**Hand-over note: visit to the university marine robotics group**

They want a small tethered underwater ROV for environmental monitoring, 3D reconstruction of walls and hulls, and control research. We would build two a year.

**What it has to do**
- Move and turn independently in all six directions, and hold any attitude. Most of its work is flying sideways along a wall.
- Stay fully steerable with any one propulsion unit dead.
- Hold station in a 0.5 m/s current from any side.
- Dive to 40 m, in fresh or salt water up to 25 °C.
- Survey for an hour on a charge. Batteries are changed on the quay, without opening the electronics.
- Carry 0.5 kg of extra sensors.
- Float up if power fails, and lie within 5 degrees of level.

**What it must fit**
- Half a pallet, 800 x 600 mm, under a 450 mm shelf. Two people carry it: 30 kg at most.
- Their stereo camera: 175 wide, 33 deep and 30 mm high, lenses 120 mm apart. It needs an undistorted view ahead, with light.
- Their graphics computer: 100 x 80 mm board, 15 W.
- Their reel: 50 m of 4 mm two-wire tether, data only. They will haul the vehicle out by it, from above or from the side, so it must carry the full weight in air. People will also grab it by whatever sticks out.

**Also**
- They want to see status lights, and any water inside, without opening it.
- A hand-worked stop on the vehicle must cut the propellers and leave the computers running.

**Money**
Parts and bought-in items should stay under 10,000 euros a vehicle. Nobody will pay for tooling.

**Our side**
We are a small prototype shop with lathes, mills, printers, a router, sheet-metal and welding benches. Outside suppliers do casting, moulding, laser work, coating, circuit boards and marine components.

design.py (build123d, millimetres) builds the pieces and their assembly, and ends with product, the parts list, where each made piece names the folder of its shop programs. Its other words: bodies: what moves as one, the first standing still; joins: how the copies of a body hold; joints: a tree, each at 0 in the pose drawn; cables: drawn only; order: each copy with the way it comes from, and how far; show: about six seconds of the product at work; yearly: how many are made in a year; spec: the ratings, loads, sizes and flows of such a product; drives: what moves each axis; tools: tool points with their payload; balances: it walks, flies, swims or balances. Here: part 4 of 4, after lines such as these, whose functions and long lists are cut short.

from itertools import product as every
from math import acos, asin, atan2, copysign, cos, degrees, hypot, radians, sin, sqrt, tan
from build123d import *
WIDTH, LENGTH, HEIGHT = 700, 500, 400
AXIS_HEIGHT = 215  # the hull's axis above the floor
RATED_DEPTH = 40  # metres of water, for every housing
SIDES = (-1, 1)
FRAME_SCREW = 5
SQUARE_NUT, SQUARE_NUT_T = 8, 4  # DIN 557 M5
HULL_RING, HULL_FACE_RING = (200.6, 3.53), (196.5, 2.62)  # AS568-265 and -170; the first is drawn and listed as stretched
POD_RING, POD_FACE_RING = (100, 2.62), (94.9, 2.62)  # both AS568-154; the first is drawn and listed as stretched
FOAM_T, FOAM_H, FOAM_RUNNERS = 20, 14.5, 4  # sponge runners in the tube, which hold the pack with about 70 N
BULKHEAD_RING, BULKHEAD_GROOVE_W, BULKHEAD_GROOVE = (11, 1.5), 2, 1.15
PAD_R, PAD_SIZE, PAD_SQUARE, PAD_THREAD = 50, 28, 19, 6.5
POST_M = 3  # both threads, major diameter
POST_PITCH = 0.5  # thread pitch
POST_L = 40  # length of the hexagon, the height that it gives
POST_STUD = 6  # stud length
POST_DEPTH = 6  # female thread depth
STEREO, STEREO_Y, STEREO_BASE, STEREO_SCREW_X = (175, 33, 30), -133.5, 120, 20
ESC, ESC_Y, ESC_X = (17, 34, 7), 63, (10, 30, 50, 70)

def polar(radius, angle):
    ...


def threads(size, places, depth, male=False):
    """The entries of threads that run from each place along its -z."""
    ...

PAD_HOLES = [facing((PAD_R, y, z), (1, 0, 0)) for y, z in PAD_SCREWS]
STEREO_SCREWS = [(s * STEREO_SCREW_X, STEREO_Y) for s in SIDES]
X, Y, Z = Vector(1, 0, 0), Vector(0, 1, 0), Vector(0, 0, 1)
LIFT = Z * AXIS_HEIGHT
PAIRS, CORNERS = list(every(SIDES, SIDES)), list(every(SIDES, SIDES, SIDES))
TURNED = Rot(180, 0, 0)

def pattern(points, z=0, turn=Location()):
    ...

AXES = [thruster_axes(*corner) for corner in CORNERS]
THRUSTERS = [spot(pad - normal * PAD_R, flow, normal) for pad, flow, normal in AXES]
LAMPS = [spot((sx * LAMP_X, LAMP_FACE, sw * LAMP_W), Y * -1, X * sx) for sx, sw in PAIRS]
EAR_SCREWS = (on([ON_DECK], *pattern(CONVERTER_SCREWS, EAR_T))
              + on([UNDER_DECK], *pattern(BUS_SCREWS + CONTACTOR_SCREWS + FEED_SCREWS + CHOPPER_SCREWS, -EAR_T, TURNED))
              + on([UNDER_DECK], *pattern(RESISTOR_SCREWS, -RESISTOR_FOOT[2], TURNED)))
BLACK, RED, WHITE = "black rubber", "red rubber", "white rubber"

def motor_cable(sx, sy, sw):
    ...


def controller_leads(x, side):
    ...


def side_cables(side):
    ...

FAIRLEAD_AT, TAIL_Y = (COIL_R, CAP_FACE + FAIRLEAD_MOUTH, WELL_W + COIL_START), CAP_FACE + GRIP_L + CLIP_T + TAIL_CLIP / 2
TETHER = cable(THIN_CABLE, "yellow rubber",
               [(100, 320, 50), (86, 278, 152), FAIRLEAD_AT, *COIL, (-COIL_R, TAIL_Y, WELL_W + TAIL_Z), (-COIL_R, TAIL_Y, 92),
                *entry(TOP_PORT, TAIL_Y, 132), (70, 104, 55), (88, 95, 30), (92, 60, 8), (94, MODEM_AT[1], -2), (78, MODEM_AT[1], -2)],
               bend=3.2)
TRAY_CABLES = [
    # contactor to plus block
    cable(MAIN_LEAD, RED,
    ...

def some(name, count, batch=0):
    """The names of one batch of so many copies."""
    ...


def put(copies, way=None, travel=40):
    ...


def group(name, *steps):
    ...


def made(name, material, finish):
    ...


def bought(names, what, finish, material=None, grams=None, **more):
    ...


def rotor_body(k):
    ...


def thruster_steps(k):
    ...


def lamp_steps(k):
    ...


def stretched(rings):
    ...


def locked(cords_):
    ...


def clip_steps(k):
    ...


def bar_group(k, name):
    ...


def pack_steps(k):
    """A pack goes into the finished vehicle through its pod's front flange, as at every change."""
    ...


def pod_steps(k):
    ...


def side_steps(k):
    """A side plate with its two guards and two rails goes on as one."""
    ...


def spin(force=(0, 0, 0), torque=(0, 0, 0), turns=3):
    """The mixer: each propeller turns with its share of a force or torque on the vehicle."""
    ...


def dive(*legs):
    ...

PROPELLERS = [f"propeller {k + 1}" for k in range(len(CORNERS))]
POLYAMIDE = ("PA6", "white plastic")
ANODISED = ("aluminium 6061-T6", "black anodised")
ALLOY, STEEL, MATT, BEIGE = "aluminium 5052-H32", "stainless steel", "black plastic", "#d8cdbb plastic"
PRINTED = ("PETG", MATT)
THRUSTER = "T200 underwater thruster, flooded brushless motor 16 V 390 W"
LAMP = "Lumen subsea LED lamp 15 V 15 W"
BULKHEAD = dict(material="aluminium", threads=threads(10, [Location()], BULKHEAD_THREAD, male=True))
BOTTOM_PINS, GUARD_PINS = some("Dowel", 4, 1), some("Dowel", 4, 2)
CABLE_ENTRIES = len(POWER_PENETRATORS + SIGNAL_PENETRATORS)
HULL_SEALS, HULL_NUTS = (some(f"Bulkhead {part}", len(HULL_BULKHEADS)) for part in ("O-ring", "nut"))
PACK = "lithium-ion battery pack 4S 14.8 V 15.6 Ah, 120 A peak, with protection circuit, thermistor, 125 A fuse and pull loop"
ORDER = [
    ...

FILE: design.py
    put("Upright-2", X), put(some("Bottom screw", 2, 1) + some("Cradle screw", 4, 1), X),
    *pod_steps(0), *pod_steps(1), *clip_steps(0), *clip_steps(1),
    group("shelf", put("Shelf-1"), put("Grommet-1", -Y, 10), put("Low-light camera-1", -Y), put(some("Camera screw", 4), -Y),
          put("Compass-1", Y, 15), put(some("Compass screw", 2), Y, 15),
          put(some("Board spacer", 4, 1) + some("Computer spacer", 4, 1), Z),
          put(["Vision computer-1", "Auxiliary board-1"], Z), put(some("Board screw", 4, 1) + some("Computer screw", 4, 1), Z)),
    group("deck", put("Deck-1"), put([*some("Speed controller", 8), "Plus block-1", "Minus block-1", "Contactor-1", "Feed fuse-1"], -Z, 50),
          put(["Brake chopper-1", "Brake resistor-1"], -Z, 50), put(some("Ear screw", len(EAR_SCREWS))[4:], -Z),
          put(some("Keeper spacer", 2), -Z), put("Controller keeper-1", -Z), put(some("Keeper screw", 2), -Z),
          put(some("Post", 4), Z, 15), put(["Logic converter-1", "Vision converter-1", "Damping pad-1", "Stereo camera-1"], Z, 50),
          put(some("Ear screw", 4), Z), put(some("Stereo screw", 2), -Z), put(some("Computer spacer", 4) + some("Board spacer", 4), Z),
          put(["Autopilot-1", "Companion computer-1", "Tether modem-1"], Z, 50),
          put(some("Computer screw", 4) + some("Board screw", 4), Z), put("Heat bridge-1", -Z), put(some("Deck screw", 6)[2:], Z),
          put("Leak probe-1", -Y)),
    group("rear cap", put("Rear cap-1"), put(HULL_SEALS[CABLE_ENTRIES:], Y, 10),
          put(["Main vent-1", "Stop switch-1", "Power switch-1", "Pressure sensor-1"], Y, 30), put(HULL_NUTS[CABLE_ENTRIES:], -Y, 20)),
    group("tray", put("Main flange-2"), stretched(some("Main O-ring", 2, 1)), put("@deck", -Y), put(some("Bridge screw", 4), -Y, 25),
          put("Saddle-1", -Z),
          put(some("Deck screw", 2), Z), put("@shelf", Z, 70), put(some("Shelf screw", 4), Z), put("Main face O-ring-2", Y, 10)),
    group("front flange", put("Main flange-1"), stretched(some("Main O-ring", 2))),
    group("hull", put("Main tube-1"), put("@front flange", -Y, 60), locked(["Main locking cord-1"])),
    put("@rear cap", Y), put(some("Hull washer", 2), Y, 10), put(some("Hull screw", 2), Y, 30),
    bar_group(0, "Front bar"), bar_group(1, "Rear bar"),
    *[{"put": [name], "path": [[0, 0, 3], [0, -s * 20, 0], [0, 0, 80]]} for name, s in zip(("@front bar", "@rear bar"), SIDES)],
    put(some("Tie screw", 4), Z, 130), put(some("Bar screw", 2), -X, 30), put(some("Bar screw", 2, 1), X, 30),
    *side_steps(0), *side_steps(1),
    *[step for k in range(len(LAMPS)) for step in lamp_steps(k)],
    *[step for k in range(len(CORNERS)) for step in thruster_steps(k)],
    # Each cable is led through the frame with its potted penetrator ahead, and enters the rear cap while the hull is open
    put(HULL_SEALS[:CABLE_ENTRIES], Y, 10), put(some("Power penetrator", 12) + some("Signal penetrator", 3), Y, 30),
    put(HULL_NUTS[:CABLE_ENTRIES], -Y, 20), put("@tray", -Y, 420), put(some("Rear cap screw", 12), Y, 25),
    # The tube slides over the wired tray; the ties are left slack until it is home
    put("@hull", -Y, 420), locked(["Main locking cord-2"]), {"put": ["Hull band-1"], "in_place": "wound"},
    put("Main face O-ring-1", -Y, 10), put("Window-1", -Y, 110),  # last, so that a driver reaches the front feet's screws in line
    *[put(some(name, 12), -Y, 25) for name in ("Window cushion", "Window sleeve", "Window screw")],
    group("thimble", put("Tether thimble-1"), put("Thimble nut-1", -X, 25), put("Thimble nut-2", X, 25), put("Tether clip-1", Y, 15),
          put("Tether clip screw-1", Y, 20), put("Drum flange-1", Z), put("Tether cap-1", Z), put("Tether bolt-1", Z, 60),
          put("Tether washer-1", -Z, 15), put("Tether nut-1", -Z, 15)),
    put("@thimble", Y), put(some("Thimble bolt", 2), -Y, 50), *pack_steps(0), *pack_steps(1)]

product = {
    "name": "Eight-thruster research ROV",
    "yearly": 2,
    "pieces": {
        **made("Upright", *POLYAMIDE), **made("Guard", *POLYAMIDE), **made("Side rail", *POLYAMIDE),
        **made("Side plate", *POLYAMIDE), **made("Cradle", *POLYAMIDE), **made("Front bar", *POLYAMIDE), **made("Rear bar", *POLYAMIDE),
        **made("Rear cradle", *POLYAMIDE), **made("Bottom plate", *POLYAMIDE), **made("Saddle", *POLYAMIDE),
        **made("Heat bridge", "aluminium 6061-T6", "aluminium"), **made("Controller keeper", ALLOY, "aluminium"),
        **made("Face plate", ALLOY, "grey anodised"), **made("Deck", ALLOY, "aluminium"), **made("Shelf", ALLOY, "aluminium"),
        **made("Trim weight", "stainless steel 316", STEEL), **made("Window sleeve", "stainless steel 316", STEEL),
        **made("Main tube", "acrylic", "clear"), **made("Battery tube", "acrylic", "clear"), **made("Window", "acrylic", "clear"),
        **made("Main flange", *ANODISED), **made("Battery flange", *ANODISED), **made("Rear cap", *ANODISED),
        **made("Battery front cap", *ANODISED), **made("Battery rear cap", *ANODISED),
        **made("Battery runner", "foam", "dark grey foam"),
        **made("Battery clamp", *PRINTED), **made("Right foot", *PRINTED), **made("Left foot", *PRINTED), **made("Thruster arm", *PRINTED),
        **made("Lamp holder", *PRINTED), **made("Tether thimble", *PRINTED), **made("Drum flange", *PRINTED),
        **made("Tether cap", "PETG", BEIGE), **made("Auxiliary board", "FR4", "green"),

        **bought("Thruster duct", THRUSTER, MATT, "PC", 147, threads=threads(3, PAD_HOLES, PAD_THREAD)),
        **bought("Duct screw", THRUSTER, STEEL, "stainless steel 316", 0.4),
        **bought("Nose screw", THRUSTER, STEEL, "stainless steel 316", 0.7),
        **bought("Thruster base", THRUSTER, MATT, "PC", 17),
        **bought("Nose cone", THRUSTER, MATT, "PC", 17),
        **bought("Stator", THRUSTER, "copper", "copper", 43),  # windings on steel laminations in epoxy
        **bought("Sleeve bearing", THRUSTER, BEIGE, "acetal (POM)", 0.2),
        **bought("Rotor", THRUSTER, STEEL, "stainless steel 316", 56),
        **bought("Shaft collar", THRUSTER, STEEL, "stainless steel 316", 2.4),
        **bought("Right propeller, Left propeller", THRUSTER, "#3f5f94 plastic", "PC", 16),
        **bought("Lamp", LAMP, "black anodised", "aluminium", 105),
        **bought("Lamp lens", LAMP, "#dff1fb plastic", "PC", 3),
        **bought("Lamp gland", LAMP, "#2a9db5 anodised", "aluminium", 10),
        **bought("Power penetrator, Battery penetrator", "potted cable penetrator M10 for 6.5 mm cable", "#b02020 anodised", grams=13,
                 **BULKHEAD),
        **bought("Signal penetrator", "potted cable penetrator M10 for 4 mm cable", "black anodised", grams=13, **BULKHEAD),
        **bought("Main vent, Battery vent", "pressure relief valve M10, opens outward at 0.1 bar, with vacuum test port",
                 "#2a6db5 anodised", grams=16, **BULKHEAD),
        **bought("Stop switch, Power switch", "subsea bulkhead switch M10, 26 V 5 A", "#b02020 anodised", grams=22, **BULKHEAD),
        **bought("Pressure sensor", "Bar30 depth sensor M10, 30 bar, I2C 3.3 V", "#b02020 anodised", grams=14, **BULKHEAD),
        **bought("Battery", PACK, "#22344f plastic", "PVC", 1152), **bought("Pull strap", PACK, "black fabric", "fabric", 3),
        **bought("Ideal diode", "ideal diode module 9 to 30 V 120 A, 0.25 milliohm, on an aluminium base", MATT, "aluminium", 45),
        **bought("Battery plug", "keyed anti-spark two-pole battery plug 120 A", MATT, "PA6", 24),
        **bought("Main locking cord", "nylon locking cord 2.6 mm with pull tab, 8 inch series", MATT, "PA6"),
        **bought("Battery locking cord", "nylon locking cord 2.6 mm with pull tab, 4 inch series", MATT, "PA6"),
        **bought("Motor clip", "nylon P-clip 6 mm, 10 wide, M4, black", MATT, "PA6", 0.65, flexible=True),
        **bought("Lamp clip", "nylon P-clip 4 mm, 10 wide, M4, black", MATT, "PA6", 0.55, flexible=True),
        **bought("Battery clip", "nylon P-clip 6.5 mm, 10 wide, M4, black", MATT, "PA6", 0.7, flexible=True),
        **bought("Tether clip", "nylon P-clip 3.2 mm, 10 wide, M4, black", MATT, "PA6", 0.5, flexible=True),
        **bought("Speed controller", "reversible brushless speed controller 7 to 26 V 30 A with screw terminals", "#2a6db5 plastic",
                 "FR4", 16),
        **bought("Plus block", "power distribution block 250 A, 8 ways, each with a 30 A blade fuse", "#b02020 plastic", "PA6", 95),
        **bought("Minus block", "power distribution block 250 A, 8 ways, with 0.25 milliohm current shunt", MATT, "PA6", 85),
        **bought("Contactor", "DC contactor 250 A, coil 15 V 3 W", MATT, "PA6", 170),
        **bought("Feed fuse", "stud fuse holder with 15 A 32 V fuse", MATT, "PA6", 30),
        **bought("Brake chopper", "brake chopper (shunt regulator), on at 18 V and off at 17.5 V, 200 A peak, with 30 A fuse", MATT,
                 "aluminium", 55),
        **bought("Brake resistor", "aluminium-housed wirewound resistor HS50, 0.1 ohm 50 W", "#c9a227 anodised", "aluminium", 32),
        **bought("Logic converter", "potted DC-DC converter 9 to 20 V in, 5 V 6 A out", MATT, "aluminium", 40),
        **bought("Vision converter", "potted DC-DC converter 9 to 20 V in, 12 V 4 A out", MATT, "aluminium", 40),
        **bought("Autopilot", "Pixhawk autopilot with inertial sensors, 5 V 2 W", MATT, "ABS", 40),
        **bought("Compass", "three-axis magnetometer module, I2C 5 V", MATT, "ABS", 3),
        **bought("Companion computer", "Raspberry Pi single-board computer 5 V 5 W", "#1f6b3a plastic", "FR4", 46),
        **bought("Vision computer", "Jetson graphics-processor computer with heat sink and fan, 12 V 15 W", "#23272e plastic", "FR4", 175),
        **bought("Tether modem", "Fathom-X two-wire Ethernet modem 12 V 2.5 W", "#22344f plastic", "FR4", 35),
        **bought("Stereo camera", "ZED 2 stereo camera, USB 5 V 2 W", "#23272e paint", "aluminium", 166,
                 threads=threads(3, pattern([(x, 0) for x, _ in STEREO_SCREWS], 0, TURNED), 7)),
        **bought("Low-light camera", "low-light USB camera module 5 V 1 W", MATT, "FR4", 17),
        **bought("Leak probe", "self-adhesive leak probe", "#2a6db5 plastic", "FR4", 1),
        **bought("Damping pad", "self-adhesive damping foam pad 44 x 76 x 3", "dark grey foam", "foam", 2),
        **bought("Cradle liner, Bar liner", "self-adhesive neoprene tape 10 x 2.4", BLACK, "rubber CR"),
        **bought("Hull band", "endless EPDM band 19 x 3, 60 Shore A, 720 round when slack", BLACK, "rubber EPDM", 48),
        **bought("Band spacer", "round spacer M5 x 20, bore 5.3, outside 10, nylon", "white plastic", "PA6"),
        **bought("Band washer", "large or penny washer M5, 20 x 1.2, stainless", STEEL, "stainless steel 316"),
        **bought("Clamp liner", "self-adhesive neoprene tape 30 x 1.25", BLACK, "rubber CR"),
        **{name: {"bought": f"ORING {bore}x{cord}", "material": "rubber NBR"} for name, (bore, cord) in {
            "Main O-ring": HULL_RING, "Main face O-ring": HULL_FACE_RING, "Battery O-ring": POD_RING, "Battery face O-ring": POD_FACE_RING,
            "Bulkhead O-ring": BULKHEAD_RING}.items()},

        **bought("Post", "male-female hexagon standoff M3 x 40 + 6, 5.5 across flats, brass", "brass", "brass", 8.91,
                 threads=[*threads(POST_M, [Pos(0, 0, -1.5 * POST_PITCH)], POST_STUD - 1.5 * POST_PITCH, male=True),
                          *threads(POST_M, [Pos(0, 0, POST_L)], POST_DEPTH)]),
        **bought("Cradle nut, Waist nut, Arm nut", "square nut DIN 557 M5", STEEL, "stainless steel 316",
                 threads=threads(FRAME_SCREW, [Pos(0, 0, SQUARE_NUT_T)], SQUARE_NUT_T)),
        **bought("Grommet", "rubber grommet for a 12 mm hole, 12 x 8, 3 mm panel", BLACK, "rubber", 1.03, flexible=True),
        **bought("Board spacer", "round spacer M3 x 6, bore 3.2, outside 6, nylon", "white plastic", "PA6"),
        **bought("Keeper spacer", "round spacer M3 x 7, bore 3.2, outside 6, nylon", "white plastic", "PA6"),
        **bought("Window cushion", "polyurethane washer 9 x 4.8 x 3, 90 Shore A", BLACK, "TPU"),
        **bought("Bulkhead nut", "ISO4035 M10", "black anodised", "aluminium"),
        **bought("Computer spacer", "round spacer M2.5 x 6, bore 2.7, outside 5, nylon", "white plastic", "PA6"),
        **bought("Holder insert", "INSERT M3x5", "brass"), **bought("Clamp insert", "INSERT M4x8", "brass"),
        **{name: {"bought": size, "finish": STEEL, "material": "stainless steel 316"} for size, names in {
            "ISO7380 M5x55": "Tether bolt", "ISO7380 M5x35": "Waist screw, Band screw",
            "ISO7380 M5x30": "Cradle screw, Bottom screw, Bar screw, Rail screw", "ISO7380 M5x25": "Guard screw, Trim screw, Hull screw",
            "ISO7380 M4x20": "Clamp screw", "ISO7380 M4x12": "Clip screw", "ISO7380 M3x20": "Holder screw",
            "ISO7380 M3x14": "Keeper screw", "ISO7380 M3x12": "Face screw, Deck screw, Board screw", "ISO7380 M3x10": "Stereo screw",
            "ISO7380 M3x8": "Shelf screw, Ear screw, Diode screw, Compass screw", "ISO7380 M2.5x12": "Computer screw",
            "ISO4762 M5x120": "Tie screw", "ISO4762 M5x35": "Arm bolt", "ISO4762 M4x40": "Thimble bolt", "ISO4762 M4x25": "Clamp bolt",
            "ISO4762 M3x20": "Window screw", "ISO4762 M3x16": "Bridge screw, Battery cap screw, Holder bolt",
            "ISO4762 M3x14": "Rear cap screw", "ISO4762 M3x10": "Pad screw", "ISO4762 M2x8": "Camera screw",
            "TAPPING 4.2x25": "Foot screw", "TAPPING 4.2x16": "Arm screw", "TAPPING 4.2x13": "Tether clip screw",
            "ISO7040 M5": "Tether nut", "ISO10511 M4": "Clamp nut, Thimble nut", "ISO10511 M3": "Holder nut",
            "ISO7089 M5": "Hull washer, Arm washer, Tether washer", "ISO2338 4x16": "Dowel"}.items()
           for name in names.split(", ")}},
    "bodies": {"frame": [], **{name: rotor_body(k) for k, name in enumerate(PROPELLERS)}},
    "joins": [
        *[[liner_, cradle, "glue"] for k, cradle in enumerate(("Cradle-1", "Rear cradle-1")) for liner_ in some("Cradle liner", 2, k)],
        ["Bar liner-1", "Front bar-1", "glue"], ["Bar liner-2", "Rear bar-1", "glue"],
        *[[pin, plate, "press"] for pins, plate in [(some("Dowel", 2), "Cradle-1"), (some("Dowel", 2, 1), "Rear cradle-1"),
                                                    (BOTTOM_PINS, "Bottom plate-1")] for pin in pins],
        *[[pin, guard, "press"] for pin, guard in zip(GUARD_PINS, some("Guard", 4))],
        *[[f"Clamp liner-{k + 1}", f"Battery clamp-{k + 1}", "glue"] for k in range(4)],
        # The knurled inserts are melted into their holes
        *[[insert, f"Battery clamp-{k + 1}", "press"] for k in range(4) for insert in some("Clamp insert", 4, k)],
        *[[insert, f"Lamp holder-{k + 1}", "press"] for k in range(4) for insert in some("Holder insert", 2, k)],
        *[[f"Lamp-{k + 1}", f"Lamp holder-{k + 1}", "clamp"] for k in range(4)],
        *[["Main tube-1", liner_, "clamp"] for liner_ in some("Bar liner", 2)],
        *[[f"Battery tube-{k // 2 + 1}", f"Clamp liner-{k + 1}", "clamp"] for k in range(4)],
        *[[f"Battery-{k + 1}", runner, "snap"] for k in range(2) for runner in some("Battery runner", FOAM_RUNNERS, k)],
        # O-rings and plugs hold by their own spring and come out by hand
        *[[f"Battery plug-{n}", f"Battery-{n}", "press"] for n in (1, 2)],
        *[[f"Main O-ring-{k + 1}", other, "press"] for k in range(4) for other in ("Main tube-1", f"Main flange-{k // 2 + 1}")],
        *[[f"Battery O-ring-{k + 1}", other, "press"] for k in range(8)
          for other in (f"Battery tube-{k // 4 + 1}", f"Battery flange-{k // 2 + 1}")],
        *[[runner, f"Battery tube-{k + 1}", "glue"] for k in range(2) for runner in some("Battery runner", FOAM_RUNNERS, k)],
        *[[esc, "Deck-1", "glue"] for esc in some("Speed controller", 8)],  # thermal tape
        ["Damping pad-1", "Deck-1", "glue"], ["Autopilot-1", "Damping pad-1", "glue"], ["Leak probe-1", "Heat bridge-1", "glue"]],
    "joints": [{"name": name, "type": "hinge", "on": "frame", "moves": name, "at": list(place.position), "axis": list(flow)}
               for name, place, (_, flow, _) in zip(PROPELLERS, THRUSTERS, AXES)],
    # 470 rpm a volt gives 0.02 N m an ampere: 24 A at 16 V, and 30 A at the controller's limit. 3,500 rpm.
    "drives": [{"joint": name, "by": [f"Stator-{k + 1}", f"Rotor-{k + 1}"], "rated": 0.48, "peak": 0.6, "speed": 21000, "brake": False}
               for k, name in enumerate(PROPELLERS)],
    "tools": [{"on": "Stereo camera-1", "at": [0, STEREO_Y - STEREO[1] / 2, AXIS_HEIGHT], "payload_kg": 0.5}],
    "balances": True,
    # Battery rail, 14.8 V: two packs, each fused at 125 A, on plugs and 10 mm2 leads to the contactor (plus) and the minus block.
    #   An ideal diode in each pod keeps one pack from charging the other, and leaves a pulled plug dead.
    #   The auxiliary board amplifies the shunt's voltage (12.5 mV an ampere); the autopilot reads it and caps the total at 120 A.
    # Motor rail, 14.8 V, 240 A peak: contactor, 25 mm2 to the plus block, a 30 A fuse and a 2.5 mm2 pair to each of eight controllers,
    #   three cores to each thruster. The motors are sensorless, with no brakes or encoders.
    #   The diodes take no current back, so a chopper on 4 mm2 leads, behind the contactor, switches 0.1 ohm across this rail above 18 V.
    #   It takes 180 A; eight motors stopped from full speed in air return 140 A and 40 J at most, which the deck leads away.
    # Auxiliary rail, 14.8 V, 8 A: taken ahead of the contactor through the 15 A feed fuse, 2.5 mm2 to the auxiliary board.
    #   The power switch in the rear cap works the board's transistor, which turns the whole vehicle on and off. Behind it are four fuses:
    #   both converters (3 A, fused 7.5), left lamps and right lamps (2 A each, fused 5), the contactor's coil (0.2 A, fused 2).
    #   A suppressor at the board's inlet takes switching spikes, and a zener guards the transistor's gate.
    #   No two of the board's plugs are alike: power switch JST XH 2-way, leak probe JST PH 2-way, shunt JST XH 3-way (a pair and
    #   its screen, grounded at the board only), autopilot JST XH 5-way.
    # Stop: the second switch in the rear cap lies in the contactor's coil circuit, and cuts all eight drives. The computers stay up.
    # 12 V, 4 A, from the vision converter: vision computer with its fan and stereo camera, tether modem.
    # 5 V, 6 A, from the logic converter: autopilot with its compass, companion computer, low-light camera.
    # Companion computer: Ethernet to the modem; USB to the autopilot, the low-light camera and the vision computer's device port,
    #   which is a network link.
    # Autopilot: eight pulse leads to the controllers, I2C to the pressure sensor and to the compass, which stands in for its own,
    #   and one lead to the auxiliary board for voltage, current, leak alarm and dimming.
    "cables": [*[motor_cable(*corner) for corner in CORNERS], *[lead for s in SIDES for x in ESC_X for lead in controller_leads(x, s)],
               *side_cables(-1), *side_cables(1), TETHER, *TRAY_CABLES],
    # To change a pack: open the pod's vent, undo the six screws of its front cap, unplug, and draw the pack by its loop.
    #   The flange stays in the tube.
    # To reach the tray: open the vent, unhook the band, slacken the ties, draw the rear cord, and push the tube off its seals with two
    #   M5 x 40 screws in the rear cap's jack holes. The tube then slides forward, and the tray stays on the cap in the frame.
    # The tether is threaded through the thimble's fairlead before it is potted, and the thimble stays on it.
    "order": ORDER,
    "show": [{"light": True, "seconds": 0.5},
             *dive(spin(force=(0, 0, -1)), spin(force=(0, -1, 0)), spin(force=(1, 0, 0)), spin(torque=(0, 0, 1)), spin(torque=(0, 1, 0)),
                   spin(torque=(1, 0, 0)))],
    "spec": {"size": [WIDTH, LENGTH, HEIGHT], "grams": 27000, "volts": 14.8, "ip": 68, "depth_m": RATED_DEPTH,
             "loads": [*[{"on": duct, "newtons": 51, "way": list(-flow)} for duct, (_, flow, _) in zip(some("Thruster duct", 8), AXES)],
                       {"on": "Tether thimble-1", "newtons": 200, "way": [0, 1, 0]},
                       # The vehicle is lifted by its tether from above or from the side, and then hangs by it
                       *[{"on": "Tether thimble-1", "newtons": 270, "way": way, "at": list(Vector(FAIRLEAD_AT) + LIFT)}
                         for way in ([0, 0, 1], [1, 0, 0], [0, *polar(1, 35)])],
                       {"on": "Guard-1", "newtons": 270, "way": [0, 0, 1]}]}}
